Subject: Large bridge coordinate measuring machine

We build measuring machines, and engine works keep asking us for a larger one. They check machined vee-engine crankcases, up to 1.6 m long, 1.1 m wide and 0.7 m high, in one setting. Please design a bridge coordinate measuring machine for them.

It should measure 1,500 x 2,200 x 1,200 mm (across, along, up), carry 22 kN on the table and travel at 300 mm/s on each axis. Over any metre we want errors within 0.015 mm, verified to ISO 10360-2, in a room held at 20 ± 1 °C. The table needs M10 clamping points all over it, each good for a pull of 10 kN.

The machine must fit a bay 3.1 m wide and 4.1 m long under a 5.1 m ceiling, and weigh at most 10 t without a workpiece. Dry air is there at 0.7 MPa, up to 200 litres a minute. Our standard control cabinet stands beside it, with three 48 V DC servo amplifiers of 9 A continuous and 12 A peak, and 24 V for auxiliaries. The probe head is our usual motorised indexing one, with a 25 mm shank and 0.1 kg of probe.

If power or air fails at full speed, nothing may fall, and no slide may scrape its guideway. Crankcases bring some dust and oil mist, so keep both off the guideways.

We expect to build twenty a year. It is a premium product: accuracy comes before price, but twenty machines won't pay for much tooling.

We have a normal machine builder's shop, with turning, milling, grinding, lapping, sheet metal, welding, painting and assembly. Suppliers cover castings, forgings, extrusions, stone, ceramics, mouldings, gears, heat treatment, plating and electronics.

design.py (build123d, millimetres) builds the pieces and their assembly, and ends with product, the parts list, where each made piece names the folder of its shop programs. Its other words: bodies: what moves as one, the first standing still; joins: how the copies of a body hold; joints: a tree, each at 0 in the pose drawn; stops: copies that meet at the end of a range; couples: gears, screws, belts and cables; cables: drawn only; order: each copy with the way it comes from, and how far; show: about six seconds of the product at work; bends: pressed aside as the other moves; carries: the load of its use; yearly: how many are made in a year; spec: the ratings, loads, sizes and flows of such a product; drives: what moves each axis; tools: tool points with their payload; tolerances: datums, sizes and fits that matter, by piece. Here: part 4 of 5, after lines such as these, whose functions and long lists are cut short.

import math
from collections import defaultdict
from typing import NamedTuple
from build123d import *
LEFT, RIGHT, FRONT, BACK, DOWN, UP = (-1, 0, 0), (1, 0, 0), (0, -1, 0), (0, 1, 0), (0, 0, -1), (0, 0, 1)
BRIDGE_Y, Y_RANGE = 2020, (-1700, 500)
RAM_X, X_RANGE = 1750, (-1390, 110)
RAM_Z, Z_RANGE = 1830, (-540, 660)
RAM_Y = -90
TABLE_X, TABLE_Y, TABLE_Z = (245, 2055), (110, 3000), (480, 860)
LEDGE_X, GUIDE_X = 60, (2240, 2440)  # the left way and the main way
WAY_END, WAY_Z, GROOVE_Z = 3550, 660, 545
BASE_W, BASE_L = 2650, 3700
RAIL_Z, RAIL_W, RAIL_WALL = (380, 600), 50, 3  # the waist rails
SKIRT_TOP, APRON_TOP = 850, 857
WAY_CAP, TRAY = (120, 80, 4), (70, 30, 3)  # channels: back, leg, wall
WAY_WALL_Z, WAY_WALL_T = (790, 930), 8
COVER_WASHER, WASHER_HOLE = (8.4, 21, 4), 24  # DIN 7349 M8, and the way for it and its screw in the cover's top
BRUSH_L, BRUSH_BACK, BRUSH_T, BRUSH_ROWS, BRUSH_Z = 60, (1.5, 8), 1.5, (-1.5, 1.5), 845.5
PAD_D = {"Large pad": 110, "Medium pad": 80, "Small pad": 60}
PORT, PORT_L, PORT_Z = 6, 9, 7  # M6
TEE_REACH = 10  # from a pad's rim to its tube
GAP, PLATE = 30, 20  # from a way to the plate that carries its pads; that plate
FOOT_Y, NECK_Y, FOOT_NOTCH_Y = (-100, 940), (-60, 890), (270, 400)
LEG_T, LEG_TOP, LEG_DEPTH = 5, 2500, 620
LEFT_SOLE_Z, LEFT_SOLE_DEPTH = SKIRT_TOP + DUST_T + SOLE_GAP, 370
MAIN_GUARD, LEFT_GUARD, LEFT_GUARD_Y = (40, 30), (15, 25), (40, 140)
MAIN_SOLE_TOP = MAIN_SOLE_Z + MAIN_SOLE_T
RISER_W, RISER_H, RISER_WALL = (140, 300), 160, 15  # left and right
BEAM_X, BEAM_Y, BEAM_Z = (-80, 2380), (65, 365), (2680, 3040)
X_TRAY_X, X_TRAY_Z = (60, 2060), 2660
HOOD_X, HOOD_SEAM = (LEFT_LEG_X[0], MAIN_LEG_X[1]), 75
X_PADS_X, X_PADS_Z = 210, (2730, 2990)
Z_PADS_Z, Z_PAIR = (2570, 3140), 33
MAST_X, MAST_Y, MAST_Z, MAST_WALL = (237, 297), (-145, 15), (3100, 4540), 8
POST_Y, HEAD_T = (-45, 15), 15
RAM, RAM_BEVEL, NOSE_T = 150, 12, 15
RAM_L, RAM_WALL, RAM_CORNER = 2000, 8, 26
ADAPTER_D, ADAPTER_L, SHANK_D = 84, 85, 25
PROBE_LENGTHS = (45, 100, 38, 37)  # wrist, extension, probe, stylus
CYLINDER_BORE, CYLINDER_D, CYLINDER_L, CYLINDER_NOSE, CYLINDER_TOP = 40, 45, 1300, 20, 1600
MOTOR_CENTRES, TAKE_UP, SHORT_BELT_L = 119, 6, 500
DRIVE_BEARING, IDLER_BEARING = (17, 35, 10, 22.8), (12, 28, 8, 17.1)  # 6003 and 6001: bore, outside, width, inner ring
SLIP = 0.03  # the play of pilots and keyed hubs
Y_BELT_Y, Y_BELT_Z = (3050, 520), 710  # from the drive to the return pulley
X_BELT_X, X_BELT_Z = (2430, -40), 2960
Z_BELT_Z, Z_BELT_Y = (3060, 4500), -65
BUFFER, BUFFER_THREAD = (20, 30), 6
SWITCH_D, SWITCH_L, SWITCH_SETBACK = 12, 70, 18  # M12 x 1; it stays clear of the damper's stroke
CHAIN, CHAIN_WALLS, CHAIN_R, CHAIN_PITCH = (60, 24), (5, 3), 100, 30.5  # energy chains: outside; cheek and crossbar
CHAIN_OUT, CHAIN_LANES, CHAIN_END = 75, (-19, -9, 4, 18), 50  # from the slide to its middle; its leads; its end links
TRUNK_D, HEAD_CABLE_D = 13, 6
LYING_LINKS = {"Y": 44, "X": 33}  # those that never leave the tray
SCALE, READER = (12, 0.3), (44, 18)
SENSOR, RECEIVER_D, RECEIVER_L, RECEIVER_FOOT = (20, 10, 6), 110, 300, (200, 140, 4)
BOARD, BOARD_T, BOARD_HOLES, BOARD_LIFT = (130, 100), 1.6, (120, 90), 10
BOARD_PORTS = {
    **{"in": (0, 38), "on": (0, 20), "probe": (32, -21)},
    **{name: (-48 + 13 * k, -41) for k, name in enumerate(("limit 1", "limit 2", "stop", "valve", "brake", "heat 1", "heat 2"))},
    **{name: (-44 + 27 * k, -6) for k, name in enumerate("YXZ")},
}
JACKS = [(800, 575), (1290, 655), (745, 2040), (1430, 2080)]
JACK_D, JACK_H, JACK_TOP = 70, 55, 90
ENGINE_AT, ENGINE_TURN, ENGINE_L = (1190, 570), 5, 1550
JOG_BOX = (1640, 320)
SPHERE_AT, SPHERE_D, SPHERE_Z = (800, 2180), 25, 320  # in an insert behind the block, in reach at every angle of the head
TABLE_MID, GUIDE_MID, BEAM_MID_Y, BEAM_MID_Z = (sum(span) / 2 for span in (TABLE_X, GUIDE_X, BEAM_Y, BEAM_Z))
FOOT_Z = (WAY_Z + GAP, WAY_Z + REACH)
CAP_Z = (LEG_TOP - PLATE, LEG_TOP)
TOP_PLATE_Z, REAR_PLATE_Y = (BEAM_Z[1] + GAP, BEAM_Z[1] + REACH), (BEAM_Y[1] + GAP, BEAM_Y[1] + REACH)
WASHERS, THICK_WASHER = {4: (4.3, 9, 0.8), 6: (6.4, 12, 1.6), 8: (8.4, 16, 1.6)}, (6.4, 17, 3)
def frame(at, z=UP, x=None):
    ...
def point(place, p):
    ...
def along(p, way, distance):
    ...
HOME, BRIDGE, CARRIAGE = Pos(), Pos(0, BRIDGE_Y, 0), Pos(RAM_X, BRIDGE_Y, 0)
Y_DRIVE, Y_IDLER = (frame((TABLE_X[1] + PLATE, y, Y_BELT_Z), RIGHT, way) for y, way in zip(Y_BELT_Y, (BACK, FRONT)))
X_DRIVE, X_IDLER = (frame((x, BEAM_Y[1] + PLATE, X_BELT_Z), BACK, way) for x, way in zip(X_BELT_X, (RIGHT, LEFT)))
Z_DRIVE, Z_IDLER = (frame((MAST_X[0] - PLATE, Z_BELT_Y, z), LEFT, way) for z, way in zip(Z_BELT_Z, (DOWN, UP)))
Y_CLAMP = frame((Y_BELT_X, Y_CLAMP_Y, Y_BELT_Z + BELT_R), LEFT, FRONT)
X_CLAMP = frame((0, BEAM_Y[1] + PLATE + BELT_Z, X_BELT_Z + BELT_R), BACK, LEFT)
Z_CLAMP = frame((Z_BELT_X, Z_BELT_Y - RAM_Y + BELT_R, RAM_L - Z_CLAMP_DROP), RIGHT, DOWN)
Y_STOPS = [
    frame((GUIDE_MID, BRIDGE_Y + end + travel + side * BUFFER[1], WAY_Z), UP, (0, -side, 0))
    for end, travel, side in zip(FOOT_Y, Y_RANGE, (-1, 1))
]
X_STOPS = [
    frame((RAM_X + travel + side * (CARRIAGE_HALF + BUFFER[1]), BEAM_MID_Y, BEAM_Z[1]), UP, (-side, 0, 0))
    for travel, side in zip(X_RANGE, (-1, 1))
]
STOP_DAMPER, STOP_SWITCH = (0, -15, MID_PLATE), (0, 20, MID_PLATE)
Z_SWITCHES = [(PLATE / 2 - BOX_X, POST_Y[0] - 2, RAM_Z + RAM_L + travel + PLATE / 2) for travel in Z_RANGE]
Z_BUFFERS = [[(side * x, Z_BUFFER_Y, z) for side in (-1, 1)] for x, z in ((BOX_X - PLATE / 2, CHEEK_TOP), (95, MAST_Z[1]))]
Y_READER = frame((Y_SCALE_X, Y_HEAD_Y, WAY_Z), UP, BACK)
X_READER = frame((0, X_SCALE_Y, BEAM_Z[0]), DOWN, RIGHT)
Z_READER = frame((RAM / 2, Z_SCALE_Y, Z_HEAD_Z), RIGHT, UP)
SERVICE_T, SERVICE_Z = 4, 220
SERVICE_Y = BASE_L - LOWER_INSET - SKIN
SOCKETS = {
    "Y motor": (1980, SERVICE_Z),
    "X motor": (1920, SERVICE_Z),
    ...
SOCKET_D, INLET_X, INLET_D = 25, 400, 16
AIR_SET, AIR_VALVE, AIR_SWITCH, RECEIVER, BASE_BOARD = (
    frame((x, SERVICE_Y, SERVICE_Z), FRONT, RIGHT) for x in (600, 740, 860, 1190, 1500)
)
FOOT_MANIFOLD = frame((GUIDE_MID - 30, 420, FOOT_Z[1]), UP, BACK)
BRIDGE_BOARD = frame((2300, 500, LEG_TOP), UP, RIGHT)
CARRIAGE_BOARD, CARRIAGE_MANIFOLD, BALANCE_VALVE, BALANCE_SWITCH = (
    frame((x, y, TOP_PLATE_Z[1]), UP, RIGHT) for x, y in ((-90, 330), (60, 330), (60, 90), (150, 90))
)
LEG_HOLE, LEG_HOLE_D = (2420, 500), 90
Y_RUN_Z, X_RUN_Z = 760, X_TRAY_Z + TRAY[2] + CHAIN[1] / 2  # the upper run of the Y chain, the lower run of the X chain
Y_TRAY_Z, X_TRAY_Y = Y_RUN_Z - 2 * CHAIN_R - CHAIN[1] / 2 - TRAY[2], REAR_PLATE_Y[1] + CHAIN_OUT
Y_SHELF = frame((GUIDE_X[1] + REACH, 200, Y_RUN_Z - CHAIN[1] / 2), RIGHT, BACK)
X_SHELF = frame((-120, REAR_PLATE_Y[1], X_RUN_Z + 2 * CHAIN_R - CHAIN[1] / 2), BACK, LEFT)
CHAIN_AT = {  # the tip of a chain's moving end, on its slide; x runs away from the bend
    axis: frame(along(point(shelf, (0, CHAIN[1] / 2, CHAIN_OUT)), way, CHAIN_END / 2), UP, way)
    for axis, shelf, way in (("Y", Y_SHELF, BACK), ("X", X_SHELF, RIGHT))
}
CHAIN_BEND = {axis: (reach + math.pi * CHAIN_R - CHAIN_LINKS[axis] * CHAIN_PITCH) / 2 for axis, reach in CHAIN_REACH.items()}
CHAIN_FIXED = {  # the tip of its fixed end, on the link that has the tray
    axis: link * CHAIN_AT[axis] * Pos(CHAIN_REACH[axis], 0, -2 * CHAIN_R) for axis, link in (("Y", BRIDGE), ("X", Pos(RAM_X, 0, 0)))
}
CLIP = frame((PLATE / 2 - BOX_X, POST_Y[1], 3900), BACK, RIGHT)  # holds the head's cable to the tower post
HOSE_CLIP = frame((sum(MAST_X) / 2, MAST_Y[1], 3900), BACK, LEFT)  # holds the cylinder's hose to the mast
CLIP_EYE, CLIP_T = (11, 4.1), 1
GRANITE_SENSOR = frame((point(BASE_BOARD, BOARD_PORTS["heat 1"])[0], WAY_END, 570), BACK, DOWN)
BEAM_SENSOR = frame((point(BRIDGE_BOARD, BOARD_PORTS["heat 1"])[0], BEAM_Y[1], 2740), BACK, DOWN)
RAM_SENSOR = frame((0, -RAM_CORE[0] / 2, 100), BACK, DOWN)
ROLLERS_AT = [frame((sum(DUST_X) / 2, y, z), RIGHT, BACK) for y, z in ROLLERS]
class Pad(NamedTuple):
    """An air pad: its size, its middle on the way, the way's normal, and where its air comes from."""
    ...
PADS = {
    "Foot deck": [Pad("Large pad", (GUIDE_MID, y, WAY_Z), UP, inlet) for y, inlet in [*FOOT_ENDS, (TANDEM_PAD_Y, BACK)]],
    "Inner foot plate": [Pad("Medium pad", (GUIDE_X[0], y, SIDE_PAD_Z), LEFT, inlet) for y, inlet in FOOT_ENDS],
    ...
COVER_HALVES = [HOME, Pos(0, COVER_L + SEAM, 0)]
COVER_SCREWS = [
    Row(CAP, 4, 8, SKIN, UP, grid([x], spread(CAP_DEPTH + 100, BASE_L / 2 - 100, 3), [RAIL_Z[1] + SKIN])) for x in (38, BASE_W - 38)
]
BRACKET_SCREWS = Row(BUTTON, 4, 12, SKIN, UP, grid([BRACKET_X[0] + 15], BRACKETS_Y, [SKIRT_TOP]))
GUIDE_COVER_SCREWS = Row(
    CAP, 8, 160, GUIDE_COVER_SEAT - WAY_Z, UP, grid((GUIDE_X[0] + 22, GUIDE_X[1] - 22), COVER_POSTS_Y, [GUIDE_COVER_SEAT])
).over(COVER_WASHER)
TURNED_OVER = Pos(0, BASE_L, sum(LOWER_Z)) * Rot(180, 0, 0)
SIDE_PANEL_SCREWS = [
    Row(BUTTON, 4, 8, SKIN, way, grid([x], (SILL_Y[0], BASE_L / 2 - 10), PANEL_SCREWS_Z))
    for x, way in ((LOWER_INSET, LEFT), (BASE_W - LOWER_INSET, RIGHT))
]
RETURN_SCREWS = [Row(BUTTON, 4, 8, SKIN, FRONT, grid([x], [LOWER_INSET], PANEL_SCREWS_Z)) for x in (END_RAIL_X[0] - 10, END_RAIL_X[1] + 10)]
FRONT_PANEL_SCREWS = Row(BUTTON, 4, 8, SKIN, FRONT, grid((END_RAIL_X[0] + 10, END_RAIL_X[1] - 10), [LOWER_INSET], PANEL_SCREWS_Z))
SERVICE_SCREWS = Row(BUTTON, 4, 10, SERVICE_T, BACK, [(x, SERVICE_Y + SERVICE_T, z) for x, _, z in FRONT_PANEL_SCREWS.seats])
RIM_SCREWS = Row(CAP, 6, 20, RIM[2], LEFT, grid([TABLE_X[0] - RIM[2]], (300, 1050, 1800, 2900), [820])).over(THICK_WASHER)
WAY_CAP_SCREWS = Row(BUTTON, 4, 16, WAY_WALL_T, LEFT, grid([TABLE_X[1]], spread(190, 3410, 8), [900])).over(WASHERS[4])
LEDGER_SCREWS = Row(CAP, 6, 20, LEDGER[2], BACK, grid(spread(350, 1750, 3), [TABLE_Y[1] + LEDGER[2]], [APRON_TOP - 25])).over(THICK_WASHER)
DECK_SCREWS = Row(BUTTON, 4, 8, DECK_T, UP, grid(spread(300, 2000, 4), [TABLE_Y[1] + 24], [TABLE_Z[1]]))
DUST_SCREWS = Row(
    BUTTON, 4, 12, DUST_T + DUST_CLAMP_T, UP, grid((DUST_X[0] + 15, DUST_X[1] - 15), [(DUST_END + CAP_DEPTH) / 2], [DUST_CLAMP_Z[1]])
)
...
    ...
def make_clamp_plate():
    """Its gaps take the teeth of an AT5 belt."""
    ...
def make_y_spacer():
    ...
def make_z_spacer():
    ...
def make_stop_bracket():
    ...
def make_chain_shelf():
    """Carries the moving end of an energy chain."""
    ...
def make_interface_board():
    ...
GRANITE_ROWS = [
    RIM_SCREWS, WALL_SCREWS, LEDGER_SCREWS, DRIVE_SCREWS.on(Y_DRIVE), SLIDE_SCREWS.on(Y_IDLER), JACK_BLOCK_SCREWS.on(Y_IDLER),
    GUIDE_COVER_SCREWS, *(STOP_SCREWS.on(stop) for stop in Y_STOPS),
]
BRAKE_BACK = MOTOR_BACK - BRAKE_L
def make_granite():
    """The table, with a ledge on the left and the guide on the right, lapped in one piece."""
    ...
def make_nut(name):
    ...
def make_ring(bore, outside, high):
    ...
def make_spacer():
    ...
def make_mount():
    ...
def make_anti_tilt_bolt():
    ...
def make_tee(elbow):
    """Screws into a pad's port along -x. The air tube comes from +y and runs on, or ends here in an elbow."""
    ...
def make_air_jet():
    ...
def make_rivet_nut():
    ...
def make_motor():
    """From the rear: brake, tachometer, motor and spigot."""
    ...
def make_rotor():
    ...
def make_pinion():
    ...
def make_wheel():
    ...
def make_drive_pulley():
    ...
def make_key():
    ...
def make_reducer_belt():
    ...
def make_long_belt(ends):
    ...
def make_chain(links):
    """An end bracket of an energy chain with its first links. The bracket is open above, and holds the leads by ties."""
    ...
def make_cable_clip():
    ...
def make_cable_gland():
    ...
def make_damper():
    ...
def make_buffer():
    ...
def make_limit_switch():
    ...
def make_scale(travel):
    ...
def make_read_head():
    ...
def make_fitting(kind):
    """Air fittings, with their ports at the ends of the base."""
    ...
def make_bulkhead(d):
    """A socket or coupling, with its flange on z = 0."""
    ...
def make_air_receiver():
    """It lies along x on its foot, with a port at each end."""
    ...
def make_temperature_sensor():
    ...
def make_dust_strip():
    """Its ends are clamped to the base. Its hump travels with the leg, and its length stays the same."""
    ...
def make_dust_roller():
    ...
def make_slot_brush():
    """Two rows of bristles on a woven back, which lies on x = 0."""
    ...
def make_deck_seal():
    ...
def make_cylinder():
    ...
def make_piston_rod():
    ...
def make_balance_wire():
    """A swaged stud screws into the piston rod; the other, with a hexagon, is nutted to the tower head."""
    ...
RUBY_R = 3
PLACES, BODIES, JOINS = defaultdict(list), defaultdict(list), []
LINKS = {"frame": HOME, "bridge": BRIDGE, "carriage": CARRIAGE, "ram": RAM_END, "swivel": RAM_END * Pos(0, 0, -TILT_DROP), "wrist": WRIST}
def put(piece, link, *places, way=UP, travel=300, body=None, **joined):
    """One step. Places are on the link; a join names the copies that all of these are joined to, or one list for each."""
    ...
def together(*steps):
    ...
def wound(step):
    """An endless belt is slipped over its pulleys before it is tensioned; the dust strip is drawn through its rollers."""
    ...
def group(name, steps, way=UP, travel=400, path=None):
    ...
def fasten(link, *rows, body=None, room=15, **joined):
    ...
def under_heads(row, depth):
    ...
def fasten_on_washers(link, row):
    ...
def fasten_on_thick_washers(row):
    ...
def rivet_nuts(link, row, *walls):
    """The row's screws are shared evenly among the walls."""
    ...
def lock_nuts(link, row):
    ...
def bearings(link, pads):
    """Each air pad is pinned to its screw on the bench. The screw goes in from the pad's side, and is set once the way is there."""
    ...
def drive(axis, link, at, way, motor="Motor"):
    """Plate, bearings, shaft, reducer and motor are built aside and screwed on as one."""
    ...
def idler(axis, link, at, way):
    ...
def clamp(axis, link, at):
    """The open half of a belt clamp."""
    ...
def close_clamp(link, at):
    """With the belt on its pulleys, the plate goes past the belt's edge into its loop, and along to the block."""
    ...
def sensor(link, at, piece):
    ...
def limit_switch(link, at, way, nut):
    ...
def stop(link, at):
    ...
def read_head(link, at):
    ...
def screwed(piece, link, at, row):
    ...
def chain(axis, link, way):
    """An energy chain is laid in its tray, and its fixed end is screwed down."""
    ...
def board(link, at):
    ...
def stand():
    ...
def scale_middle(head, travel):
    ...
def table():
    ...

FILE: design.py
def bridge():
    b = "bridge"
    foot = [
        put("Foot deck", b),
        put("Inner foot plate", b, way=LEFT),
        put("Outer foot plate", b, way=RIGHT),
        *fasten(b, *FOOT_DOWELS, press=["Foot deck-1"]),
        *fasten(b, *FOOT_SCREWS),
        *bearings(b, PADS["Foot deck"] + PADS["Inner foot plate"] + PADS["Outer foot plate"]),
        *read_head(b, Y_READER),
        *screwed("Manifold", b, FOOT_MANIFOLD, FITTING_SCREWS),
        *screwed("Chain shelf", b, Y_SHELF, SHELF_SCREWS),
        *clamp("Y", b, Y_CLAMP),
        put("Cable guard", b, way=LEFT, travel=60),
        *fasten(b, CABLE_GUARD_SCREWS),
    ]
    steps = [
        wound(put("Y belt", "frame", Y_DRIVE)),
        *group("main foot", foot, UP, 600),
        *close_clamp(b, Y_CLAMP),
        *screwed("Chain end", b, CHAIN_AT["Y"], CHAIN_SCREWS),
    ]
    for k, (at, pad) in enumerate(zip(KEEPERS, PADS["Keeper"])):
        steps += [
            *group(f"keeper {k + 1}", [put("Keeper", b, at), *bearings(b, [pad])], DOWN, 100), *fasten(b, KEEPER_SCREWS.on(at), room=120)
        ]
    guide_cover = [
        put("Guide cover", "frame"),
        put("Slot brush", "frame", frame((GUIDE_X[0], 0, BRUSH_Z), DOWN, LEFT), way=LEFT, travel=20, glue=["Guide cover-1"]),
        put("Slot brush", "frame", Pos(GUIDE_X[1], 0, BRUSH_Z), way=RIGHT, travel=20, glue=["Guide cover-1"]),
    ]
    way_cap = [
        put("Way cap", "frame"),
        *(
            put("Way cap end", "frame", Pos(WAY_CAP_X, y, WAY_WALL_Z[1]), way=way, weld=["Way cap-1"])
            for y, way in zip((RIM_Y[0], RIM_Y[1] + WAY_CAP[2]), (FRONT, BACK))
        ),
    ]
    risers = ["Right riser-1", "Inner riser-1"]
    main_leg = [
        put("Main leg front", b),
        put("Main leg rear", b, way=RIGHT, weld=["Main leg front-1"]),
        put("Main sole", b, way=DOWN, weld=["Main leg front-1", "Main leg rear-1"]),
        put("Main leg cap", b, weld=["Main leg front-1", "Main leg rear-1"]),
        put("Right riser", b, weld=["Main leg cap-1"]),
        put("Inner riser", b, weld=["Main leg cap-1", "Right riser-1"]),
        put("Riser wall", b, *(Pos(0, y, 0) for y in (BEAM_Y[0] - RISER_WALL, BEAM_Y[1])), weld=["Main leg cap-1", *risers]),
        put("Right beam seat", b, weld=risers),
        put("Tray post", b, Pos(X_TRAY_SCREWS.seats[1][0], X_TRAY_Y, LEG_TOP), weld=["Main leg cap-1"]),
    ]
    left_leg = [
        put("Left leg", b),
        put("Left leg wall", b, LEFT_WALL, way=LEFT, weld=["Left leg-1"]),
        put("Left sole", b, way=DOWN, weld=["Left leg-1", "Left leg wall-1"]),
        put("Left leg cap", b, weld=["Left leg-1", "Left leg wall-1"]),
        put("Left neck", b, way=DOWN, weld=["Left sole-1"]),
        put("Left riser", b, weld=["Left leg cap-1"]),
        put("Left beam seat", b, weld=["Left riser-1"]),
        put("Tray post", b, Pos(X_TRAY_SCREWS.seats[0][0], X_TRAY_Y, LEG_TOP), weld=["Left leg cap-1"]),
        *(
            put("Dust roller", b, at, way=(0, lean, -1), travel=60, body=f"dust roller {k}")
            for k, (at, lean) in enumerate(zip(ROLLERS_AT, (0, -0.8, 0.8, 0)), 1)
        ),
        put("Roller axle", b, *ROLLERS_AT, way=RIGHT, travel=180, glue=["Left sole-1"]),
        put("Left foot", b, way=DOWN),
        *fasten(b, LEFT_FOOT_DOWELS, press=["Left neck-1"]),
        *fasten(b, LEFT_FOOT_SCREWS),
        *bearings(b, PADS["Left foot"]),
    ]
    return [
        *steps,
        put("Cover post", "frame", *(Pos(x, y, WAY_Z) for x, y, _ in GUIDE_COVER_SCREWS.seats)),
        *group("guide cover", guide_cover),
        put("Cover washer", "frame", *under_heads(GUIDE_COVER_SCREWS, COVER_WASHER[2]), travel=65),
        *fasten("frame", GUIDE_COVER_SCREWS, room=60),
        *group("way cap", way_cap),
        *fasten_on_washers("frame", WAY_CAP_SCREWS),
        *group("main leg", main_leg),
        *fasten(b, SOLE_DOWELS, press=["Inner foot plate-1"]),
        *fasten(b, SOLE_SCREWS),
        put("Left rim", "frame"),
        *fasten_on_thick_washers(RIM_SCREWS),
        *group("left leg", left_leg, path=[[0, 0, 2], [-70, 0, 0], [0, 0, 400]]),
        *board(b, BRIDGE_BOARD),
        *group("beam", [put("Beam", b), put("X scale", b, Pos(RAM_X, 0, 0) * scale_middle(X_READER, X_RANGE), way=DOWN, glue=["Beam-1"])]),
        *fasten(b, BEAM_DOWELS[0], room=360, press=["Left beam seat-1"]),
        *fasten(b, BEAM_DOWELS[1], room=360, press=["Right beam seat-1"]),
        *fasten(b, *BEAM_SCREWS, room=360),
        sensor(b, BEAM_SENSOR, "Beam-1"),
        put("X tray", b),
        *fasten(b, X_TRAY_SCREWS),
        *drive("X", b, X_DRIVE, UP),
        *idler("X", b, X_IDLER, UP),
        *stop(b, X_STOPS[0]),
        *stop(b, X_STOPS[1]),
    ]


def carriage():
    c = "carriage"
    saddle = [
        put("Main plate", c),
        put("Top plate", c, way=BACK),
        *fasten(c, TOP_PLATE_DOWELS, press=["Top plate-1"]),
        *fasten(c, TOP_PLATE_SCREWS),
        put("Cheek", c, *CHEEKS, way=FRONT),
        *fasten(c, CHEEK_DOWELS.on(*CHEEKS), press=[["Cheek-1"]] * 2 + [["Cheek-2"]] * 2),
        *fasten(c, CHEEK_SCREWS.on(*CHEEKS)),
        put("Rear plate", c, way=DOWN),
        *fasten(c, REAR_PLATE_DOWELS, press=["Rear plate-1"]),
        *fasten(c, REAR_PLATE_SCREWS),
        *bearings(c, PADS["Main plate"] + PADS["Top plate"] + PADS["Rear plate"] + PADS["Cheek"]),
        *read_head(c, Z_READER),
        *group("front plate", [put("Front plate", c), *bearings(c, PADS["Front plate"])], FRONT, 100),
        *fasten(c, FRONT_PLATE_SCREWS.on(*CHEEKS)),
        put("Buffer", c, *(Pos(*at) for at in Z_BUFFERS[0]), travel=20),
        *clamp("X", c, X_CLAMP),
        *screwed("Chain shelf", c, X_SHELF, SHELF_SCREWS),
        *screwed("Manifold", c, CARRIAGE_MANIFOLD, FITTING_SCREWS),
        *screwed("Balance regulator", c, BALANCE_VALVE, FITTING_SCREWS),
        *screwed("Pressure switch", c, BALANCE_SWITCH, FITTING_SCREWS),
        *board(c, CARRIAGE_BOARD),
    ]
    bottom = [put("Bottom plate", c), *bearings(c, PADS["Bottom plate"]), *read_head(c, X_READER)]
    counterbalance = [
        put("Ram cap", "ram"),
        put("Cylinder hanger", "ram", way=DOWN, travel=40),
        together(put("Cylinder", "ram", way=DOWN, travel=750), put("Piston rod", c, Pos(0, RAM_Y, 0))),
        put("Balance wire", c, Pos(0, RAM_Y, 0), travel=30),
    ]
    nose = [put("Ram nose", "ram"), put("Head adapter", "ram", way=DOWN, travel=30), *fasten("ram", ADAPTER_SCREWS)]
    ram = [
        put("Ram", "ram"),
        put("Z scale", "ram", Pos(0, -RAM_Y, -RAM_Z) * scale_middle(Z_READER, [-end for end in Z_RANGE]), way=RIGHT, glue=["Ram-1"]),
        put("Temperature sensor", "ram", RAM_SENSOR, way=DOWN, travel=120, glue=["Ram-1"]),
        *group("counterbalance", counterbalance, UP, 1750),
        *fasten("ram", RAM_CAP_SCREWS),
        put("Cable gland", "ram", *(Pos(*at, RAM_L + PLATE) for at in (RAM_CABLE, RAM_HOSE)), travel=20),
        *group("nose", nose, DOWN, 100),
        *fasten("ram", NOSE_SCREWS),
    ]
    tower = [
        put("Mast", c),
        put("Tower head", c, weld=["Mast-1"]),
        put("Tower post", c, way=DOWN, weld=["Tower head-1"]),
        put("Buffer", c, *(frame(at, DOWN) for at in Z_BUFFERS[1]), way=DOWN, travel=20),
        *(step for at in Z_SWITCHES for step in limit_switch(c, at, FRONT, POST_Y[1] - at[1])),
        *(step for at in (CLIP, HOSE_CLIP) for step in screwed("Cable clip", c, at, CLIP_SCREW)),
        *drive("Z", c, Z_DRIVE, FRONT, "Brake motor"),
        *idler("Z", c, Z_IDLER, FRONT),
        wound(put("Z belt", c, Z_DRIVE)),
    ]
    return [
        *group("saddle", saddle, UP, 650),
        *group("bottom plate", bottom, path=[[0, 0, -GAP - 5], [0, 700, 0]]),
        *fasten(c, *BOTTOM_SCREWS),
        wound(put("X belt", "bridge", X_DRIVE)),
        *close_clamp(c, X_CLAMP),
        *chain("X", "bridge", BACK),
        *screwed("Chain end", c, CHAIN_AT["X"], CHAIN_SCREWS),
        *group("ram", ram, UP, 1600),
        *group("tower frame", tower, UP, 1750),
        *fasten(c, MAST_SCREWS, POST_SCREWS),
        put("Washer M8", c, Pos(0, RAM_Y, MAST_Z[1] + HEAD_T), travel=30),
        put("Rod nut", c, Pos(0, RAM_Y, MAST_Z[1] + HEAD_T + WASHERS[8][2]), travel=30),
        *clamp("Z", "ram", Z_CLAMP),
        *close_clamp("ram", Z_CLAMP),
    ]


def hood():
    b, steps = "bridge", []
    for side, way, row in zip(("Left", "Right"), (LEFT, RIGHT), HOOD_END_SCREWS):
        end = [
            put(side + " hood end", b),
            *(put(f"{side} {cap} cap", b, way=tuple(-v for v in way), weld=[side + " hood end-1"]) for cap in ("front", "rear")),
        ]
        steps += [*group(side.lower() + " hood end", end, way, 700), *fasten(b, row)]
    front = [
        put("Hood front", b),
        put("Hood top", b),
        *fasten(b, HOOD_FLANGE_SCREWS),
        lock_nuts(b, HOOD_FLANGE_SCREWS),
        put("Hood band", b, way=FRONT),
        put("Slot lip", b, way=DOWN),
        *fasten(b, BAND_SCREWS, BAND_FACE_SCREW, SLOT_LIP_SCREWS),
        lock_nuts(b, BAND_FACE_SCREW),
    ]
    slant = Vector(LEFT_GUARD_Y[1] - LEFT_GUARD_Y[0], LEFT_WALL_L, 0).normalized()
    return [
        *steps,
        *group("hood front", front, FRONT),
        *fasten(b, HOOD_FRONT_SCREWS, HOOD_LIP_SCREWS),
        put("Corner band", b, way=(-1, -1, 0)),
        *fasten(b, *CORNER_BAND_SCREWS),
        put("Hood floor", b, way=DOWN),
        *fasten(b, *UNDER_SCREWS),
        rivet_nuts(b, HOOD_UNDER_SCREWS, "Hood floor-1"),
        put("Hood rear", b, way=(0, 1, 0.3)),
        *fasten(b, HOOD_REAR_SCREWS, HOOD_UNDER_SCREWS),
        put("Motor box", b, way=RIGHT),
        *fasten(b, MOTOR_BOX_SCREWS),
        put("Main leg guard", b, Pos(HOOD_X[1], 0, MAIN_SOLE_TOP), way=RIGHT, glue=["Main leg rear-1"]),
        put("Hood under guard", b, frame((HOOD_X[1], MAIN_GUARD[1], LEG_TOP), FRONT, RIGHT), way=RIGHT, glue=["Right hood end-1"]),
        put("Hood corner guard", b, Pos(HOOD_X[1], GUARD_FRONT, LEG_TOP + MAIN_GUARD[1]), way=RIGHT, glue=["Right hood end-1"]),
        put(
            "Left leg guard",
            b,
            LEFT_WALL * frame((LEFT_GUARD_Y[0], -2, -LEFT_GUARD[0]), tuple(slant), UP),
            way=LEFT,
            glue=["Left leg wall-1"],
        ),
        put("Hood end guard", b, Pos(HOOD_X[0] - LEFT_GUARD[0], LEFT_GUARD_Y[1], CAP_Z[0]), way=LEFT, glue=["Left hood end-1"]),
        *group("tower front", [put("Tower front", "carriage"), put("Tower lid", "carriage", weld=["Tower front-1"])], UP, 1300),
        put("Tower rear", "carriage", way=BACK),
        *fasten("carriage", *TOWER_SCREWS[0], *TOWER_SCREWS[1]),
    ]

def skirts():
    f, outside = "frame", SERVICE_Y + SERVICE_T
    kinds = {"signals": "Signal socket", "jog box": "Accessory socket", "part's sensor": "Accessory socket"}
    service = [
        put("Service panel", f),
        *(
            put(kinds.get(name, "Power socket"), f, frame((x, outside, z), BACK), way=BACK, travel=40)
            for name, (x, z) in SOCKETS.items()
        ),
        put("Socket nut", f, *(frame((x, SERVICE_Y, z), FRONT) for x, z in SOCKETS.values()), way=FRONT, travel=40),
        put("Air inlet", f, frame((INLET_X, outside, SERVICE_Z), BACK), way=BACK, travel=40),
        put("Pad nut", f, frame((INLET_X, SERVICE_Y, SERVICE_Z), FRONT), way=FRONT, travel=40),
        *screwed("Air set", f, AIR_SET, PANEL_FITTING_SCREWS),
        *screwed("Air valve", f, AIR_VALVE, PANEL_FITTING_SCREWS),
        *screwed("Pressure switch", f, AIR_SWITCH, PANEL_FITTING_SCREWS),
        *screwed("Air receiver", f, RECEIVER, RECEIVER_SCREWS),
        *board(f, BASE_BOARD),
    ]
    steps = [
        *group("service panel", service, BACK), *fasten(f, SERVICE_SCREWS), put("Front panel", f, way=FRONT), *fasten(f, FRONT_PANEL_SCREWS)
    ]
    for k, (side, way) in enumerate((("Left", LEFT), ("Right", RIGHT))):
        steps += [
            put(side + " panel", f, HOME, TURNED_OVER, way=way, travel=700),
            *fasten(f, SIDE_PANEL_SCREWS[k].on(HOME, TURNED_OVER), RETURN_SCREWS[k], RETURN_SCREWS[k].on(TURNED_OVER)),
            put(side + " cover", f, *COVER_HALVES, way=way),
            *fasten(f, COVER_SCREWS[k].on(*COVER_HALVES), room=SKIRT_TOP - RAIL_Z[1]),
        ]
    return [
        *steps,
        *fasten(f, BRACKET_SCREWS.on(*COVER_HALVES)),
        wound(put("Left dust strip", f)),
        put("Left dust clamp", f, *DUST_ENDS),
        *fasten(f, DUST_SCREWS.on(*DUST_ENDS)),
        put("Ledger", f),
        *fasten_on_thick_washers(LEDGER_SCREWS),
        put("Deck seal", f, travel=30, glue=["Rear apron-1"]),
        put("Deck", f, way=BACK, travel=800),
        *fasten(f, DECK_SCREWS),
    ]


def probe():
    drops = [-sum(PROBE_LENGTHS[:k]) for k in (1, 2, 3, 4)]
    return [
        together(put("Head body", "ram", way=DOWN, travel=60), put("Head swivel", "swivel"), put("Head wrist", "wrist")),
        put("Set screw M8x25", "ram", frame((0, (SHANK_D - SLIP) / 2 + 25, SHANK_SCREW[2]), BACK), way=BACK, travel=40),
        put("Extension", "wrist", Pos(0, 0, drops[0]), way=DOWN, travel=15),
        put("Probe", "wrist", Pos(0, 0, drops[1]), way=DOWN, travel=15),
        together(
            put("Stylus", "wrist", Pos(0, 0, drops[2]), way=DOWN, travel=15),
            put("Ruby", "wrist", Pos(0, 0, drops[3] + RUBY_R), glue=["Stylus-1"]),
        ),
    ]


JOG = Pos(*JOG_BOX, TABLE_Z[1]) * Rot(0, 0, 5)


def work():
    jacks = [Pos(x, y, TABLE_Z[1]) for x, y in JACKS]
    return [
        put("Reference sphere", "frame", Pos(*SPHERE_AT, TABLE_Z[1]), travel=30),
        put("Jack body", "frame", *jacks, rests=["Granite-1"]),
        put("Jack screw", "frame", *jacks),
        put(
            "Engine block",
            "frame",
            Pos(*ENGINE_AT, TABLE_Z[1] + JACK_TOP) * Rot(0, 0, ENGINE_TURN),
            way=(0, -1, 0.01),
            travel=2200,
            rests=[f"Jack screw-{k + 1}" for k in range(len(JACKS))],
        ),
        put("Jog box", "frame", JOG, rests=["Granite-1"]),
    ]


BODIES["frame"] = []
ORDER = [*stand(), *table(), *bridge(), *carriage(), *hood(), *skirts(), *probe(), *work()]


def copies(piece, shape):
    return [place * shape for place in PLACES[piece]]


# Cables and air tubes

POWER, SIGNAL, AIR = "black rubber", "grey plastic", "blue plastic"
X_TRAY_MOUTH, BESIDE_TRAY = X_TRAY_X[1] + 60, X_TRAY_Y + TRAY[0] / 2 + 3
LEG_LANES = [(12, -24), (-12, -25), (20, 5), (0, 0), (-20, 10), (0, 24)]
UNDER_TABLE, BEHIND_TABLE, OVER_CARRIAGE = TABLE_Z[0] - 40, BASE_L - 110, TOP_PLATE_Z[1] + 70
ABOVE_BEAM, BEHIND_BEAM, BEFORE_BEAM = BEAM_Z[1] + 20, BEAM_Y[1] + 20, BEAM_Y[0] - 12


def cable(d, finish, *runs):
    """Runs are (link, corners on it). Each corner is rounded to 3.3 diameters, or to its fourth number."""
    corners = [(link, Vector(point(LINKS[link], p[:3])), p[3] if len(p) > 3 else 3.3 * d) for link, points in runs for p in points]
    ways = [(b[1] - a[1]).normalized() for a, b in zip(corners, corners[1:])]
    through = [(corners[0][0], corners[0][1], ways[0])]
    for (link, at, r), come, go in zip(corners[1:], ways, ways[1:]):
        cut = r * math.tan(math.radians(come.get_angle(go)) / 2)
        through += [(link, p, way) for p, way in ((at - come * cut, come), (at + go * cut, go))]
    through.append((corners[-1][0], corners[-1][1], ways[-1]))
    apart = [row for before, row in zip([None] + through, through) if not before or (row[1] - before[1]).length > 0.5]
    return {"d": d, "finish": finish, "through": [[link, [round(v, 1) for v in p], [round(v, 3) for v in way]] for link, p, way in apart]}


def port(at, name, lift=60):
    """Down on to a plug of a board."""
    return [point(at, (*BOARD_PORTS[name], z)) for z in (lift, BOARD_LIFT + BOARD_T)]


def nozzle(at, side, reach=30):
    """Into an end of an air fitting."""
    return [point(at, (side * x, 0, 9)) for x in (30 + reach, 30)]


def terminal(at, lift=85):
    return [point(at, (0, 0, z)) for z in (55, lift)]


def motor_end(at, y=0, reach=45):
    return [point(at, (MOTOR_CENTRES, y, BRAKE_BACK - out)) for out in (reach, 0)]


def sensor_tail(at, reach=25):
    return [point(at, (SENSOR[0] / 2 + out, 0, SENSOR[2] / 2)) for out in (0, reach)]


def switch_tail(at):
    return [point(at, along(STOP_SWITCH, RIGHT, BUFFER[1] - SWITCH_SETBACK - SWITCH_L - out)) for out in (0, 45)]


def reader_tail(at, reach=30):
    return [point(at, (READER[0] / 2 + out, 0, GAP / 2)) for out in (0, reach)]


def socket(name, y):
    x, z = SOCKETS[name]
    return [(x, SERVICE_Y + SERVICE_T - 28, z), (x, y, z)]


def notch_lane(lane):
    return FOOT_NOTCH_Y[0] + 15 + 20 * lane


def through_chain(axis, side):
    """The fixed end of a lane in a chain, and the two corners of its bend."""
    corners = [(*point(CHAIN_AT[axis], (CHAIN_BEND[axis] - CHAIN_R, side, z)), CHAIN_R) for z in (-2 * CHAIN_R, 0)]
    return point(CHAIN_FIXED[axis], (0, side, 0)), corners


def y_loop(lane, start):
    """Along the tray, through the chain and on to the foot."""
    anchor, bend = through_chain("Y", -CHAIN_LANES[lane])
    (x, _, low), (_, y, z) = anchor, start[-1]
    return ("frame", [*start, (x, y, z), (x, y, low), anchor]), ("bridge", [*bend, (x, notch_lane(lane), Y_RUN_Z)])


def up_the_leg(lane, top):
    x, y = FOOT_PLATES_X[1] - 2, notch_lane(lane)
    hole = [centre + offset for centre, offset in zip(LEG_HOLE, LEG_LANES[lane])]
    return [(x, y, Y_RUN_Z), (x, y, 1100), (*hole, LEG_TOP - 150), (*hole, top)]


def x_loop(lane, start, turn):
    anchor, bend = through_chain("X", CHAIN_LANES[lane])
    _, y, high, _ = bend[1]
    return ("bridge", [*start, (X_TRAY_MOUTH, y, X_RUN_Z), anchor]), ("carriage", [*bend, (turn, y, high), (turn, y, OVER_CARRIAGE)])


def rolling_links():
    cheeks = []  # the links of each energy chain that roll are drawn as two cords, their cheeks
    for axis, fixed, moving in (("Y", "frame", "bridge"), ("X", "bridge", "carriage")):
        for side in (-(CHAIN[0] - CHAIN_WALLS[0]) / 2, (CHAIN[0] - CHAIN_WALLS[0]) / 2):
            start, end = point(
                CHAIN_FIXED[axis], (-LYING_LINKS[axis] * CHAIN_PITCH, side, 0)
            ), point(CHAIN_AT[axis], (-2 * CHAIN_PITCH, side, 0))
            cheeks.append(cable(CHAIN_WALLS[0], "black plastic", (fixed, [start]), (moving, [*through_chain(axis, side)[1], end])))
    return cheeks


def tee(pad):
    """Straight through a pad's tee."""
    middle = Vector(pad.at) + Vector(pad.normal) * PORT_Z + Vector(pad.inlet) * (PAD_D[pad.size] / 2 + TEE_REACH)
    return [tuple(middle + Vector(pad.normal).cross(Vector(pad.inlet)) * step) for step in (-12, 12)]


def in_series(start, *stations):
    """Pads piped one after another, with corners between; the tube ends in the last one's elbow."""
    points = list(start)
    for station in stations:
        ends = tee(station) if isinstance(station, Pad) else [station]
        points += sorted(ends, key=lambda p: math.dist(p, points[-1]))
    return [*points[:-1], tuple((Vector(points[-2]) + Vector(points[-1])) / 2)]


def foot_ring(end):
    side, window = (-1, 1)[end], (240, 690)[end]
    inner, deck, outer, keeper = (PADS[piece][end] for piece in ("Inner foot plate", "Foot deck", "Outer foot plate", "Keeper"))
    y, x0, x1, top = tee(inner)[0][1], GUIDE_X[0] - PORT_Z, GUIDE_X[1] + PORT_Z, WAY_Z + PORT_Z
    x, over, tandem = FOOT_MANIFOLD.position.X, FOOT_Z[1] + 9, PADS["Foot deck"][2]
    turn = window if end else tee(tandem)[0][1]
    down = [(x, window, top)] if end else [(GUIDE_MID + 45, window, over), (GUIDE_MID + 45, window, top), (GUIDE_MID + 45, turn, top), tandem]
    feed = [*nozzle(FOOT_MANIFOLD, side)[::-1], (x, window, over)]
    return in_series(
        feed, *down, (x0 - 8, turn, top), (x0 - 8, turn, 570), (x0, y, 570), inner, (x0, y, top), deck, (x1, y, top), outer,
        (x1, y, TABLE_Z[0] - PORT_Z), keeper,
    )


def from_manifold(lane, x):
    """Out of the carriage's manifold and down through the top plate."""
    start = [point(CARRIAGE_MANIFOLD, (-21 + 14 * lane, y, 9)) for y in (-20, -45)]
    return [*start, (x, 235, start[0][2]), (x, 200, start[0][2]), (x, 200, ABOVE_BEAM)]


def beam_ring(end):
    side, low = (-1, 1)[end], BEAM_Z[0] - PORT_Z
    x, back, front, top = side * (X_PADS_X - PAD_D["Medium pad"] / 2 - TEE_REACH), BEAM_Y[1] + PORT_Z, BEAM_Y[0] - PORT_Z, BEAM_Z[1] + PORT_Z
    feed = [*from_manifold(3 * end, side * 120), (side * 120, BEHIND_BEAM, ABOVE_BEAM), (side * 120, BEHIND_BEAM, 2800), (x, back, 2800)]
    under = [(x, front, low), (x, tee(PADS["Bottom plate"][0])[0][1], low), PADS["Bottom plate"][0]] if end == 0 else []
    return in_series(
        feed, PADS["Rear plate"][end], (x, back, top), PADS["Top plate"][end], (x, front, top),
        *PADS["Main plate"][2 * end : 2 * end + 2][::-1], *under,
    )


def ram_ring(level):
    x, r = (66, 50)[level], RAM / 2 + PORT_Z
    at_level = lambda piece: sorted(
        (pad for pad in PADS[piece] if pad.size == "Small pad" and pad.at[2] == Z_PADS_Z[level]), key=lambda pad: pad.at[0]
    )
    (left, right), z = at_level("Cheek"), tee(at_level("Cheek")[0])[0][2]
    feed = [*from_manifold(2 - level, x), (x, BEFORE_BEAM, ABOVE_BEAM), (x, BEFORE_BEAM, 3000), (x, RAM_Y + r, 3000), (x, RAM_Y + r, z)]
    return in_series(
        feed, *at_level("Main plate")[::-1], (-r, RAM_Y + r, z), left, (-r, RAM_Y - r, z), *at_level("Front plate"), (r, RAM_Y - r, z),
        right,
    )


def motor_cables():
    y_end, x_end, z_end = map(motor_end, (Y_DRIVE, X_DRIVE, Z_DRIVE))
    y_motor = [*socket("Y motor", BEHIND_TABLE), *((x, BEHIND_TABLE, Y_BELT_Z) for x in (SOCKETS["Y motor"][0], y_end[0][0])), *y_end]
    x_motor = [*up_the_leg(0, 2760), *((2432, x_end[0][1], z) for z in (2760, X_BELT_Z)), *x_end]
    z_motor = [(*z_end[0][:2], OVER_CARRIAGE), *z_end]
    return [
        cable(9, POWER, ("frame", y_motor)),
        cable(9, POWER, *y_loop(0, socket("X motor", 3560)), ("bridge", x_motor)),
        cable(9, POWER, *y_loop(1, socket("Z motor", 3540)), *x_loop(0, up_the_leg(1, X_RUN_Z), 150), ("carriage", z_motor)),
    ]


def brake_leads():
    y_end, x_end, z_end = (motor_end(at, 20, 25) for at in (Y_DRIVE, X_DRIVE, Z_DRIVE))
    base, bridge, carriage = (port(at, "brake", lift)[::-1] for at, lift in ((BASE_BOARD, 50), (BRIDGE_BOARD, 220), (CARRIAGE_BOARD, 100)))
    y_way = [(1740, *base[1][1:]), (1740, base[1][1], y_end[0][2]), (1740, *y_end[0][1:])]
    x_way = [(2460, *bridge[1][1:]), (2460, x_end[0][1], bridge[1][2]), (2460, *x_end[0][1:])]
    return [
        cable(4, POWER, ("frame", base + y_way + y_end)),
        cable(4, POWER, ("bridge", bridge + x_way + x_end)),
        cable(4, POWER, ("carriage", [*carriage, (340, 200, 3190), (*z_end[0][:2], 3190), *z_end])),
    ]


def eye_of(clip):
    return point(clip, (CLIP_EYE[0], 0, CLIP_EYE[1] + 0.1))[:2]


def into_the_ram(x, y, gland):
    """A loop that hangs behind the ram from (x, y) on the carriage, and rises to a gland in its cap."""
    over, r = RAM_L + PLATE + GLAND_H + 25, min(abs(x - gland[0]) / 2, 42)
    return [(x, y - RAM_Y, 1730, r), (gland[0], y - RAM_Y, 1730, r), (gland[0], y - RAM_Y, over), (*gland, over)]


def trunk():
    """From the signal socket through the three boards, and on in a hanging loop and down the ram to the head."""
    to_bridge = [*up_the_leg(2, 2610), *port(BRIDGE_BOARD, "in", 110)]
    from_bridge = port(BRIDGE_BOARD, "on", X_RUN_Z - LEG_TOP)[::-1]
    eye = eye_of(CLIP)
    up_the_tower = [(-80, 70, 3200), (-80, 70, 3270), (-80, 30, 3320), (*eye, 3450), (*eye, 3950), (-58, 2, 3950), (-58, 0, 3700)]
    down_the_ram = [*into_the_ram(-58, 0, RAM_CABLE), (*RAM_CABLE, 250), (0, 0, 150), (0, 0, 40 - ADAPTER_L)]
    return [
        cable(TRUNK_D, SIGNAL, ("frame", [*socket("signals", BEHIND_TABLE), *port(BASE_BOARD, "in", SERVICE_Y - BEHIND_TABLE)])),
        cable(TRUNK_D, SIGNAL, *y_loop(2, port(BASE_BOARD, "on", 170)[::-1]), ("bridge", to_bridge)),
        cable(TRUNK_D, SIGNAL, *x_loop(2, from_bridge, -20), ("carriage", port(CARRIAGE_BOARD, "in", 70))),
        cable(HEAD_CABLE_D, SIGNAL, ("carriage", port(CARRIAGE_BOARD, "probe", 110)[::-1] + up_the_tower), ("ram", down_the_ram)),
    ]


def sensor_leads():
    """The ram's sensor is wired to two cores of the head's cable, at the head's plug."""
    granite, beam, ram = map(sensor_tail, (GRANITE_SENSOR, BEAM_SENSOR, RAM_SENSOR))
    return [
        cable(3, SIGNAL, ("frame", granite + port(BASE_BOARD, "heat 1", SERVICE_Y - granite[1][1]))),
        cable(3, SIGNAL, ("frame", socket("part's sensor", SERVICE_Y - 70) + port(BASE_BOARD, "heat 2", 70))),
        cable(3, SIGNAL, ("bridge", beam + port(BRIDGE_BOARD, "heat 1", beam[1][2] - LEG_TOP))),
        cable(3, SIGNAL, ("ram", [*ram, (0, -6, 35), (0, -6, 40 - ADAPTER_L)])),
    ]


def base_leads():
    """Y limit switches, pressure switch, air valve and jog box."""
    front, rear = ([*tail, (*tail[1][:2], UNDER_TABLE)] for tail in map(switch_tail, Y_STOPS))
    front.append((front[-1][0], BEHIND_TABLE, UNDER_TABLE))
    leads = []
    for way, name, lift in ((front, "limit 1", 70), (rear, "limit 2", 60)):
        plug = port(BASE_BOARD, name, lift)
        leads.append(cable(4, SIGNAL, ("frame", [*way, (*plug[0][:2], UNDER_TABLE), *plug])))
    over_the_edge = [point(JOG, (0, -145, 18)), point(JOG, (0, -200, 18)), (1700, -20, TABLE_Z[1] + 8, 90), (1730, -45, 300, 600)]
    on_the_floor = [(1460, -150, 6, 80), (1300, -150, 6, 80), (1300, 300, 6, 60), (1500, 600, 100), (1500, 3200, 100)]
    jog_socket = socket("jog box", 3450)
    return [
        *leads,
        cable(4, SIGNAL, ("frame", terminal(AIR_SWITCH, 130) + port(BASE_BOARD, "stop", 130))),
        cable(4, POWER, ("frame", terminal(AIR_VALVE, 145) + port(BASE_BOARD, "valve", 145))),
        cable(10, "orange rubber", ("frame", over_the_edge + on_the_floor + jog_socket[::-1])),
    ]


def bridge_leads():
    """Y read head and X limit switches."""
    reader = [*reader_tail(Y_READER), (2390, 610, WAY_Z + GAP / 2), (2390, 610, Y_RUN_Z), (2390, notch_lane(5), Y_RUN_Z)]
    left, right = ([*tail, (tail[1][0], y, tail[1][2])] for tail, y in zip(map(switch_tail, X_STOPS), (BESIDE_TRAY, 545)))
    left += [(*left[-1][:2], X_RUN_Z - 8), (X_TRAY_MOUTH, BESIDE_TRAY, X_RUN_Z - 8), (2160, 511, 2560), *port(BRIDGE_BOARD, "limit 1")]
    right += [(*right[-1][:2], 2585), *port(BRIDGE_BOARD, "limit 2", 85)]
    return [cable(4, SIGNAL, ("bridge", way)) for way in (reader + up_the_leg(5, 2570) + port(BRIDGE_BOARD, "Y", 70), left, right)]


def carriage_leads():
    """X and Z read heads, Z limit switches and the counterbalance's pressure switch."""
    behind = [(52, BEHIND_BEAM, BEAM_Z[0] - GAP / 2), (52, BEHIND_BEAM, ABOVE_BEAM), (-10, 250, ABOVE_BEAM), (-10, 250, 3150)]
    before = [(90, 2, 2952), (20, 2, 2952), (20, BEFORE_BEAM, 2952), (20, BEFORE_BEAM, ABOVE_BEAM), (-30, 180, ABOVE_BEAM)]
    low, high = ([(x, y + SWITCH_L, z), (x, y + SWITCH_L + 16, z)] for x, y, z in Z_SWITCHES)
    x = low[0][0]
    ways = [
        (reader_tail(X_READER) + behind, "X", 60),
        ([*reader_tail(Z_READER, 80), *before, (-30, 180, OVER_CARRIAGE)], "Z", 70),
        ([*low, (x, 70, 3200), (x, 150, 3170)], "limit 1", 80),
        ([*high, (-100, 39, 4400), (-100, 39, 3300), (-100, 90, 3210), (x, 150, 3170)], "limit 2", 80),
        (terminal(BALANCE_SWITCH), "stop", 85),
    ]
    return [cable(4, SIGNAL, ("carriage", way + port(CARRIAGE_BOARD, name, lift))) for way, name, lift in ways]


def bridging_plugs():
    """A wire loop closes the bridge's stop input, which has no switch, and the air chain at the trunk's far end."""
    spare = [("bridge", BRIDGE_BOARD, "stop"), ("carriage", CARRIAGE_BOARD, "on")]
    loop = [(-1.25, 0, 0), (-4.5, 0, 20), (4.5, 0, 20), (1.25, 0, 0)]
    return [
        cable(1, POWER, (link, [point(at * Pos(*BOARD_PORTS[name], BOARD_LIFT + BOARD_T), p) for p in loop])) for link, at, name in spare
    ]


def foot_port(x):
    return [point(FOOT_MANIFOLD, (x, y, 9)) for y in (-20, -70)]


def left_foot_tube():
    """Up the main leg, along the outside of the tray and down the left leg."""
    up = [*foot_port(20), (2440, 394, 750), (2478, 394, 790), (2478, 394, 1100), (2400, 524, 2350), (2400, BESIDE_TRAY, X_RUN_Z + 8)]
    across = [(140, BESIDE_TRAY, X_RUN_Z + 8), (140, BESIDE_TRAY, 2560), (*LEFT_CAP_HOLE, 2560)]
    (outer, inner), in_sole, beside_pads = LEFT_AIR_X, LEFT_SOLE_Z + PLATE / 2, tee(PADS["Left foot"][0])[0][0]
    down = [(*LEFT_CAP_HOLE, 2400), *((x, LEFT_AIR_Y, z) for x, z in ((outer, 1000), (outer, in_sole), (inner, in_sole), (inner, 790)))]
    to_pads = [(inner, 490, 790), (beside_pads, 490, 790), (beside_pads, 490, WAY_Z + PORT_Z)]
    return in_series([*up, *across, *down, *to_pads], *PADS["Left foot"][::-1])


def air_tubes():
    between = lambda one, other: [nozzle(one, 1)[1], nozzle(other, -1)[1]]
    inlet = [(INLET_X, SERVICE_Y + SERVICE_T - 28, SERVICE_Z), *((x, BEHIND_TABLE + 20, SERVICE_Z) for x in (INLET_X, INLET_X + 60))]
    tank = lambda side: [point(RECEIVER, (side * (RECEIVER_L / 2 + out), 0, RECEIVER_FOOT[2] + RECEIVER_D / 2)) for out in (40, 0)]
    to_foot = y_loop(3, [*tank(1)[::-1], (tank(1)[0][0], 3490, SERVICE_Z)])
    to_carriage = x_loop(3, [*foot_port(0), (2420, notch_lane(4), Y_RUN_Z), *up_the_leg(4, X_RUN_Z)], 130)
    to_regulator = nozzle(CARRIAGE_MANIFOLD, -1, 25)[::-1] + nozzle(BALANCE_VALVE, -1, 25)
    eye, over_port = eye_of(HOSE_CLIP), Vector(RAM_HOSE).normalized() * (CYLINDER_D / 2 - 3.5)
    up_the_mast = [(210, 90, 3270), (210, 30, 3320), (*eye, 3450), (*eye, 3950), (100, 45, 3950), (100, 45, 3700)]
    to_cylinder = [
        *into_the_ram(100, 45, RAM_HOSE), (*RAM_HOSE, CYLINDER_TOP + 150), *((over_port.X, over_port.Y, CYLINDER_TOP + z) for z in (50, 0))
    ]
    supply = [
        inlet + nozzle(AIR_SET, -1), between(AIR_SET, AIR_VALVE), between(AIR_VALVE, AIR_SWITCH), nozzle(AIR_SWITCH, 1)[::-1] + tank(-1)
    ]
    return [
        *(cable(8, AIR, ("frame", way)) for way in supply),
        cable(8, AIR, *to_foot, ("bridge", [(2440, notch_lane(3), Y_RUN_Z), *foot_port(-20)[::-1]])),
        cable(8, AIR, *to_carriage, ("carriage", [(130, CARRIAGE_MANIFOLD.position.Y, OVER_CARRIAGE), *nozzle(CARRIAGE_MANIFOLD, 1, 40)])),
        *(cable(4, AIR, ("bridge", way)) for way in (foot_ring(0), foot_ring(1), left_foot_tube())),
        *(cable(4, AIR, ("carriage", ring(k))) for ring in (beam_ring, ram_ring) for k in (0, 1)),
        cable(6, AIR, ("carriage", to_regulator)),
        cable(6, AIR, ("carriage", between(BALANCE_VALVE, BALANCE_SWITCH))),
        cable(6, AIR, ("carriage", nozzle(BALANCE_SWITCH, 1)[::-1] + up_the_mast), ("ram", to_cylinder)),
    ]


if __name__ == "__main__":
    assembly = Compound(
        children=[
            *copies("Sill", make_sill()),  # Sill
            *copies("Tie", make_tie()),  # Tie
            *copies("Pedestal", make_pedestal()),  # Pedestal
            *copies("Pedestal cap", make_pedestal_cap()),  # Pedestal cap
            *copies("Sill post", make_sill_post()),  # Sill post
            *copies("Side rail", make_side_rail()),  # Side rail
            *copies("Short corner rail", make_short_corner_rail()),  # Short corner rail
            *copies("Long corner rail", make_long_corner_rail()),  # Long corner rail
            *copies("End rail", make_end_rail()),  # End rail
            *copies("Joint post", make_joint_post()),  # Joint post
            *copies("Front apron", make_front_apron()),  # Front apron
            *copies("Rear apron", make_rear_apron()),  # Rear apron
            *copies("Front left cap", make_front_left_cap()),  # Front left cap
            *copies("Rear left cap", make_rear_left_cap()),  # Rear left cap
            *copies("Front right cap", make_front_right_cap()),  # Front right cap
            *copies("Rear right cap", make_rear_right_cap()),  # Rear right cap
            *copies("Y tray", make_y_tray()),  # Y tray
            *copies("Lug", make_lug()),  # Lug
            *copies("Corner lug", make_corner_lug()),  # Corner lug
            *copies("Thick washer", make_ring(*THICK_WASHER)),  # Thick washer
            *copies("Cover washer", make_ring(*COVER_WASHER)),  # Cover washer
            *copies("Cover bracket", make_cover_bracket()),  # Cover bracket
            *copies("Left dust strip", make_dust_strip()),  # Left dust strip
            *copies("Slot brush", make_slot_brush()),  # Slot brush
            *copies("Guide cover", make_guide_cover()),  # Guide cover
            *copies("Cover post", make_cover_post()),  # Cover post
            *copies("Rivet nut", make_rivet_nut()),  # Rivet nut
            *copies("Mount", make_mount()),  # Mount
            *copies("Levelling nut", make_nut("Levelling nut")),  # Levelling nut
            *copies("Anti-tilt bolt", make_anti_tilt_bolt()),  # Anti-tilt bolt
            *copies("Granite", make_granite()),  # Granite
            *copies("Table insert", make_table_insert()),  # Table insert
            *copies("Y scale", make_scale(Y_RANGE)),  # Y scale
            *copies("Drive plate", make_drive_plate()),  # Drive plate
            *copies("Bearing housing", make_bearing_housing()),  # Bearing housing
            *copies("Drive bearing inner", make_ring(DRIVE_BEARING[0], DRIVE_BEARING[3], DRIVE_BEARING[2])),  # Drive bearing inner
            *copies("Drive bearing outer", make_ring(DRIVE_BEARING[3] + 0.4, DRIVE_BEARING[1], DRIVE_BEARING[2])),  # Drive bearing outer
            *copies("Shaft sleeve", make_shaft_sleeve()),  # Shaft sleeve
            *copies("Drive shaft", make_drive_shaft()),  # Drive shaft
            *copies("Shaft washer", make_shaft_washer()),  # Shaft washer
            *copies("Key", make_key()),  # Key
            *copies("Wheel", make_wheel()),  # Wheel
            *copies("Drive pulley", make_drive_pulley()),  # Drive pulley
            *copies("Motor", make_motor()),  # Motor
            *copies("Motor rotor", make_rotor()),  # Motor rotor
            *copies("Washer M4", make_ring(*WASHERS[4])),  # Washer M4
            *copies("Washer M6", make_ring(*WASHERS[6])),  # Washer M6
            *copies("Pinion", make_pinion()),  # Pinion
            *copies("Reducer belt", make_reducer_belt()),  # Reducer belt
            *copies("Idler pulley", make_idler_pulley()),  # Idler pulley
            *copies("Idler bearing inner", make_ring(IDLER_BEARING[0], IDLER_BEARING[3], IDLER_BEARING[2])),  # Idler bearing inner
            *copies("Idler bearing outer", make_ring(IDLER_BEARING[3] + 0.4, IDLER_BEARING[1], IDLER_BEARING[2])),  # Idler bearing outer
            *copies("Idler slide", make_idler_slide()),  # Idler slide
            *copies("Idler axle", make_idler_axle()),  # Idler axle
            *copies("Axle washer", make_ring(5.3, 15, 1.2)),  # Axle washer
            *copies("Jack block", make_jack_block()),  # Jack block
            *copies("Washer M8", make_ring(*WASHERS[8])),  # Washer M8
            *copies("Stop bracket", make_stop_bracket()),  # Stop bracket
            *copies("Damper", make_damper()),  # Damper
            *copies("Limit switch", make_limit_switch()),  # Limit switch
            *copies("Switch nut", make_nut("Switch nut")),  # Switch nut
            *copies("Way wall", make_way_wall()),  # Way wall
            *copies("Foot deck", make_foot_deck()),  # Foot deck
            *copies("Inner foot plate", make_inner_foot_plate()),  # Inner foot plate
            *copies("Outer foot plate", make_outer_foot_plate()),  # Outer foot plate
            *copies("Cable guard", make_cable_guard()),  # Cable guard
            *copies("Large pad", make_large_pad()),  # Large pad
            *copies("Air jet", make_air_jet()),  # Air jet
            *copies("Air tee", make_tee(False)),  # Air tee
            *copies("Pad screw", make_pad_screw()),  # Pad screw
            *copies("Pad nut", make_nut("Pad nut")),  # Pad nut
            *copies("Medium pad", make_medium_pad()),  # Medium pad
            *copies("Read head", make_read_head()),  # Read head
            *copies("Manifold", make_fitting("Manifold")),  # Manifold
            *copies("Chain shelf", make_chain_shelf()),  # Chain shelf
            *copies("Clamp block", make_clamp_block()),  # Clamp block
            *copies("Clamp plate", make_clamp_plate()),  # Clamp plate
            *copies("Y spacer", make_y_spacer()),  # Y spacer
            *copies("Y belt", make_long_belt(Y_BELT_Y)),  # Y belt
            *copies("Y chain", make_chain(LYING_LINKS["Y"])),  # Y chain
            *copies("Chain end", make_chain(2)),  # Chain end
            *copies("Keeper", make_keeper()),  # Keeper
            *copies("Air elbow", make_tee(True)),  # Air elbow
            *copies("Way cap", make_way_cap()),  # Way cap
            *copies("Way cap end", make_way_cap_end()),  # Way cap end
            *copies("Main leg front", make_main_leg_front()),  # Main leg front
            *copies("Main leg rear", make_main_leg_rear()),  # Main leg rear
            *copies("Main sole", make_main_sole()),  # Main sole
            *copies("Main leg cap", make_main_leg_cap()),  # Main leg cap
            *copies("Right riser", make_right_riser()),  # Right riser
            *copies("Inner riser", make_inner_riser()),  # Inner riser
            *copies("Riser wall", make_riser_wall()),  # Riser wall
            *copies("Right beam seat", make_right_beam_seat()),  # Right beam seat
            *copies("Tray post", make_tray_post()),  # Tray post
            *copies("Left leg", make_left_leg()),  # Left leg
            *copies("Left leg wall", make_left_leg_wall()),  # Left leg wall
            *copies("Left sole", make_left_sole()),  # Left sole
            *copies("Left leg cap", make_left_leg_cap()),  # Left leg cap
            *copies("Left neck", make_left_neck()),  # Left neck
            *copies("Left riser", make_left_riser()),  # Left riser
            *copies("Left beam seat", make_left_beam_seat()),  # Left beam seat
            *copies("Dust roller", make_dust_roller()),  # Dust roller
            *copies("Roller axle", make_roller_axle()),  # Roller axle
            *copies("Left foot", make_left_foot()),  # Left foot
            *copies("Left rim", make_left_rim()),  # Left rim
            *copies("Board spacer", make_spacer()),  # Board spacer
            *copies("Interface board", make_interface_board()),  # Interface board
            *copies("Beam", make_beam()),  # Beam
            *copies("X scale", make_scale(X_RANGE)),  # X scale

            *copies("X tray", make_x_tray()),  # X tray
            *copies("Main plate", make_main_plate()),  # Main plate
            *copies("Top plate", make_top_plate()),  # Top plate
            *copies("Cheek", make_cheek()),  # Cheek
            *copies("Rear plate", make_rear_plate()),  # Rear plate
            *copies("Small pad", make_small_pad()),  # Small pad
            *copies("Front plate", make_front_plate()),  # Front plate
            *copies("Buffer", make_buffer()),  # Buffer
            *copies("Balance regulator", make_fitting("Balance regulator")),  # Balance regulator
            *copies("Pressure switch", make_fitting("Pressure switch")),  # Pressure switch
            *copies("Bottom plate", make_bottom_plate()),  # Bottom plate
            *copies("Ram", make_ram()),  # Ram
            *copies("Z scale", make_scale(Z_RANGE)),  # Z scale
            *copies("Ram cap", make_ram_cap()),  # Ram cap
            *copies("Cylinder hanger", make_cylinder_hanger()),  # Cylinder hanger
            *copies("Cylinder", make_cylinder()),  # Cylinder
            *copies("Piston rod", make_piston_rod()),  # Piston rod
            *copies("Balance wire", make_balance_wire()),  # Balance wire
            *copies("Cable gland", make_cable_gland()),  # Cable gland
            *copies("Mast", make_mast()),  # Mast
            *copies("Tower head", make_tower_head()),  # Tower head
            *copies("Tower post", make_tower_post()),  # Tower post
            *copies("Cable clip", make_cable_clip()),  # Cable clip
            *copies("Brake motor", make_motor()),  # Brake motor
            *copies("Brake motor rotor", make_rotor()),  # Brake motor rotor
            *copies("Ram nose", make_ram_nose()),  # Ram nose
            *copies("Head adapter", make_head_adapter()),  # Head adapter
            *copies("X belt", make_long_belt(X_BELT_X)),  # X belt
            *copies("X chain", make_chain(LYING_LINKS["X"])),  # X chain
            *copies("Rod nut", make_nut("Rod nut")),  # Rod nut
            *copies("Z spacer", make_z_spacer()),  # Z spacer
            *copies("Z belt", make_long_belt(Z_BELT_Z)),  # Z belt
            *copies("Left hood end", make_left_hood_end()),  # Left hood end
            *copies("Left front cap", make_left_front_cap()),  # Left front cap
            *copies("Left rear cap", make_left_rear_cap()),  # Left rear cap
            *copies("Right hood end", make_right_hood_end()),  # Right hood end
            *copies("Right front cap", make_right_front_cap()),  # Right front cap
            *copies("Right rear cap", make_right_rear_cap()),  # Right rear cap
            *copies("Hood front", make_hood_front()),  # Hood front
            *copies("Hood top", make_hood_top()),  # Hood top
            *copies("Lock nut", make_nut("Lock nut")),  # Lock nut
            *copies("Hood band", make_hood_band()),  # Hood band
            *copies("Slot lip", make_slot_lip()),  # Slot lip
            *copies("Corner band", make_corner_band()),  # Corner band
            *copies("Hood floor", make_hood_floor()),  # Hood floor
            *copies("Hood rear", make_hood_rear()),  # Hood rear
            *copies("Motor box", make_motor_box()),  # Motor box
            *copies("Main leg guard", make_main_leg_guard()),  # Main leg guard
            *copies("Hood under guard", make_hood_under_guard()),  # Hood under guard
            *copies("Hood corner guard", make_hood_corner_guard()),  # Hood corner guard
            *copies("Left leg guard", make_left_leg_guard()),  # Left leg guard
            *copies("Hood end guard", make_hood_end_guard()),  # Hood end guard
            *copies("Tower front", make_tower_front()),  # Tower front
            *copies("Tower lid", make_tower_lid()),  # Tower lid
            *copies("Tower rear", make_tower_rear()),  # Tower rear
            *copies("Service panel", make_service_panel()),  # Service panel
            *copies("Power socket", make_bulkhead(SOCKET_D)),  # Power socket
            *copies("Signal socket", make_bulkhead(SOCKET_D)),  # Signal socket
            *copies("Accessory socket", make_bulkhead(SOCKET_D)),  # Accessory socket
            *copies("Socket nut", make_nut("Socket nut")),  # Socket nut
            *copies("Air inlet", make_bulkhead(INLET_D)),  # Air inlet
            *copies("Air set", make_fitting("Air set")),  # Air set
            *copies("Air valve", make_fitting("Air valve")),  # Air valve
            *copies("Air receiver", make_air_receiver()),  # Air receiver
            *copies("Temperature sensor", make_temperature_sensor()),  # Temperature sensor
            *copies("Front panel", make_front_panel()),  # Front panel
            *copies("Left panel", make_left_panel()),  # Left panel
            *copies("Left cover", make_left_cover()),  # Left cover
            *copies("Left dust clamp", make_left_dust_clamp()),  # Left dust clamp
            *copies("Right panel", make_right_panel()),  # Right panel
            *copies("Right cover", make_right_cover()),  # Right cover
            *copies("Ledger", make_ledger()),  # Ledger
            *copies("Deck seal", make_deck_seal()),  # Deck seal
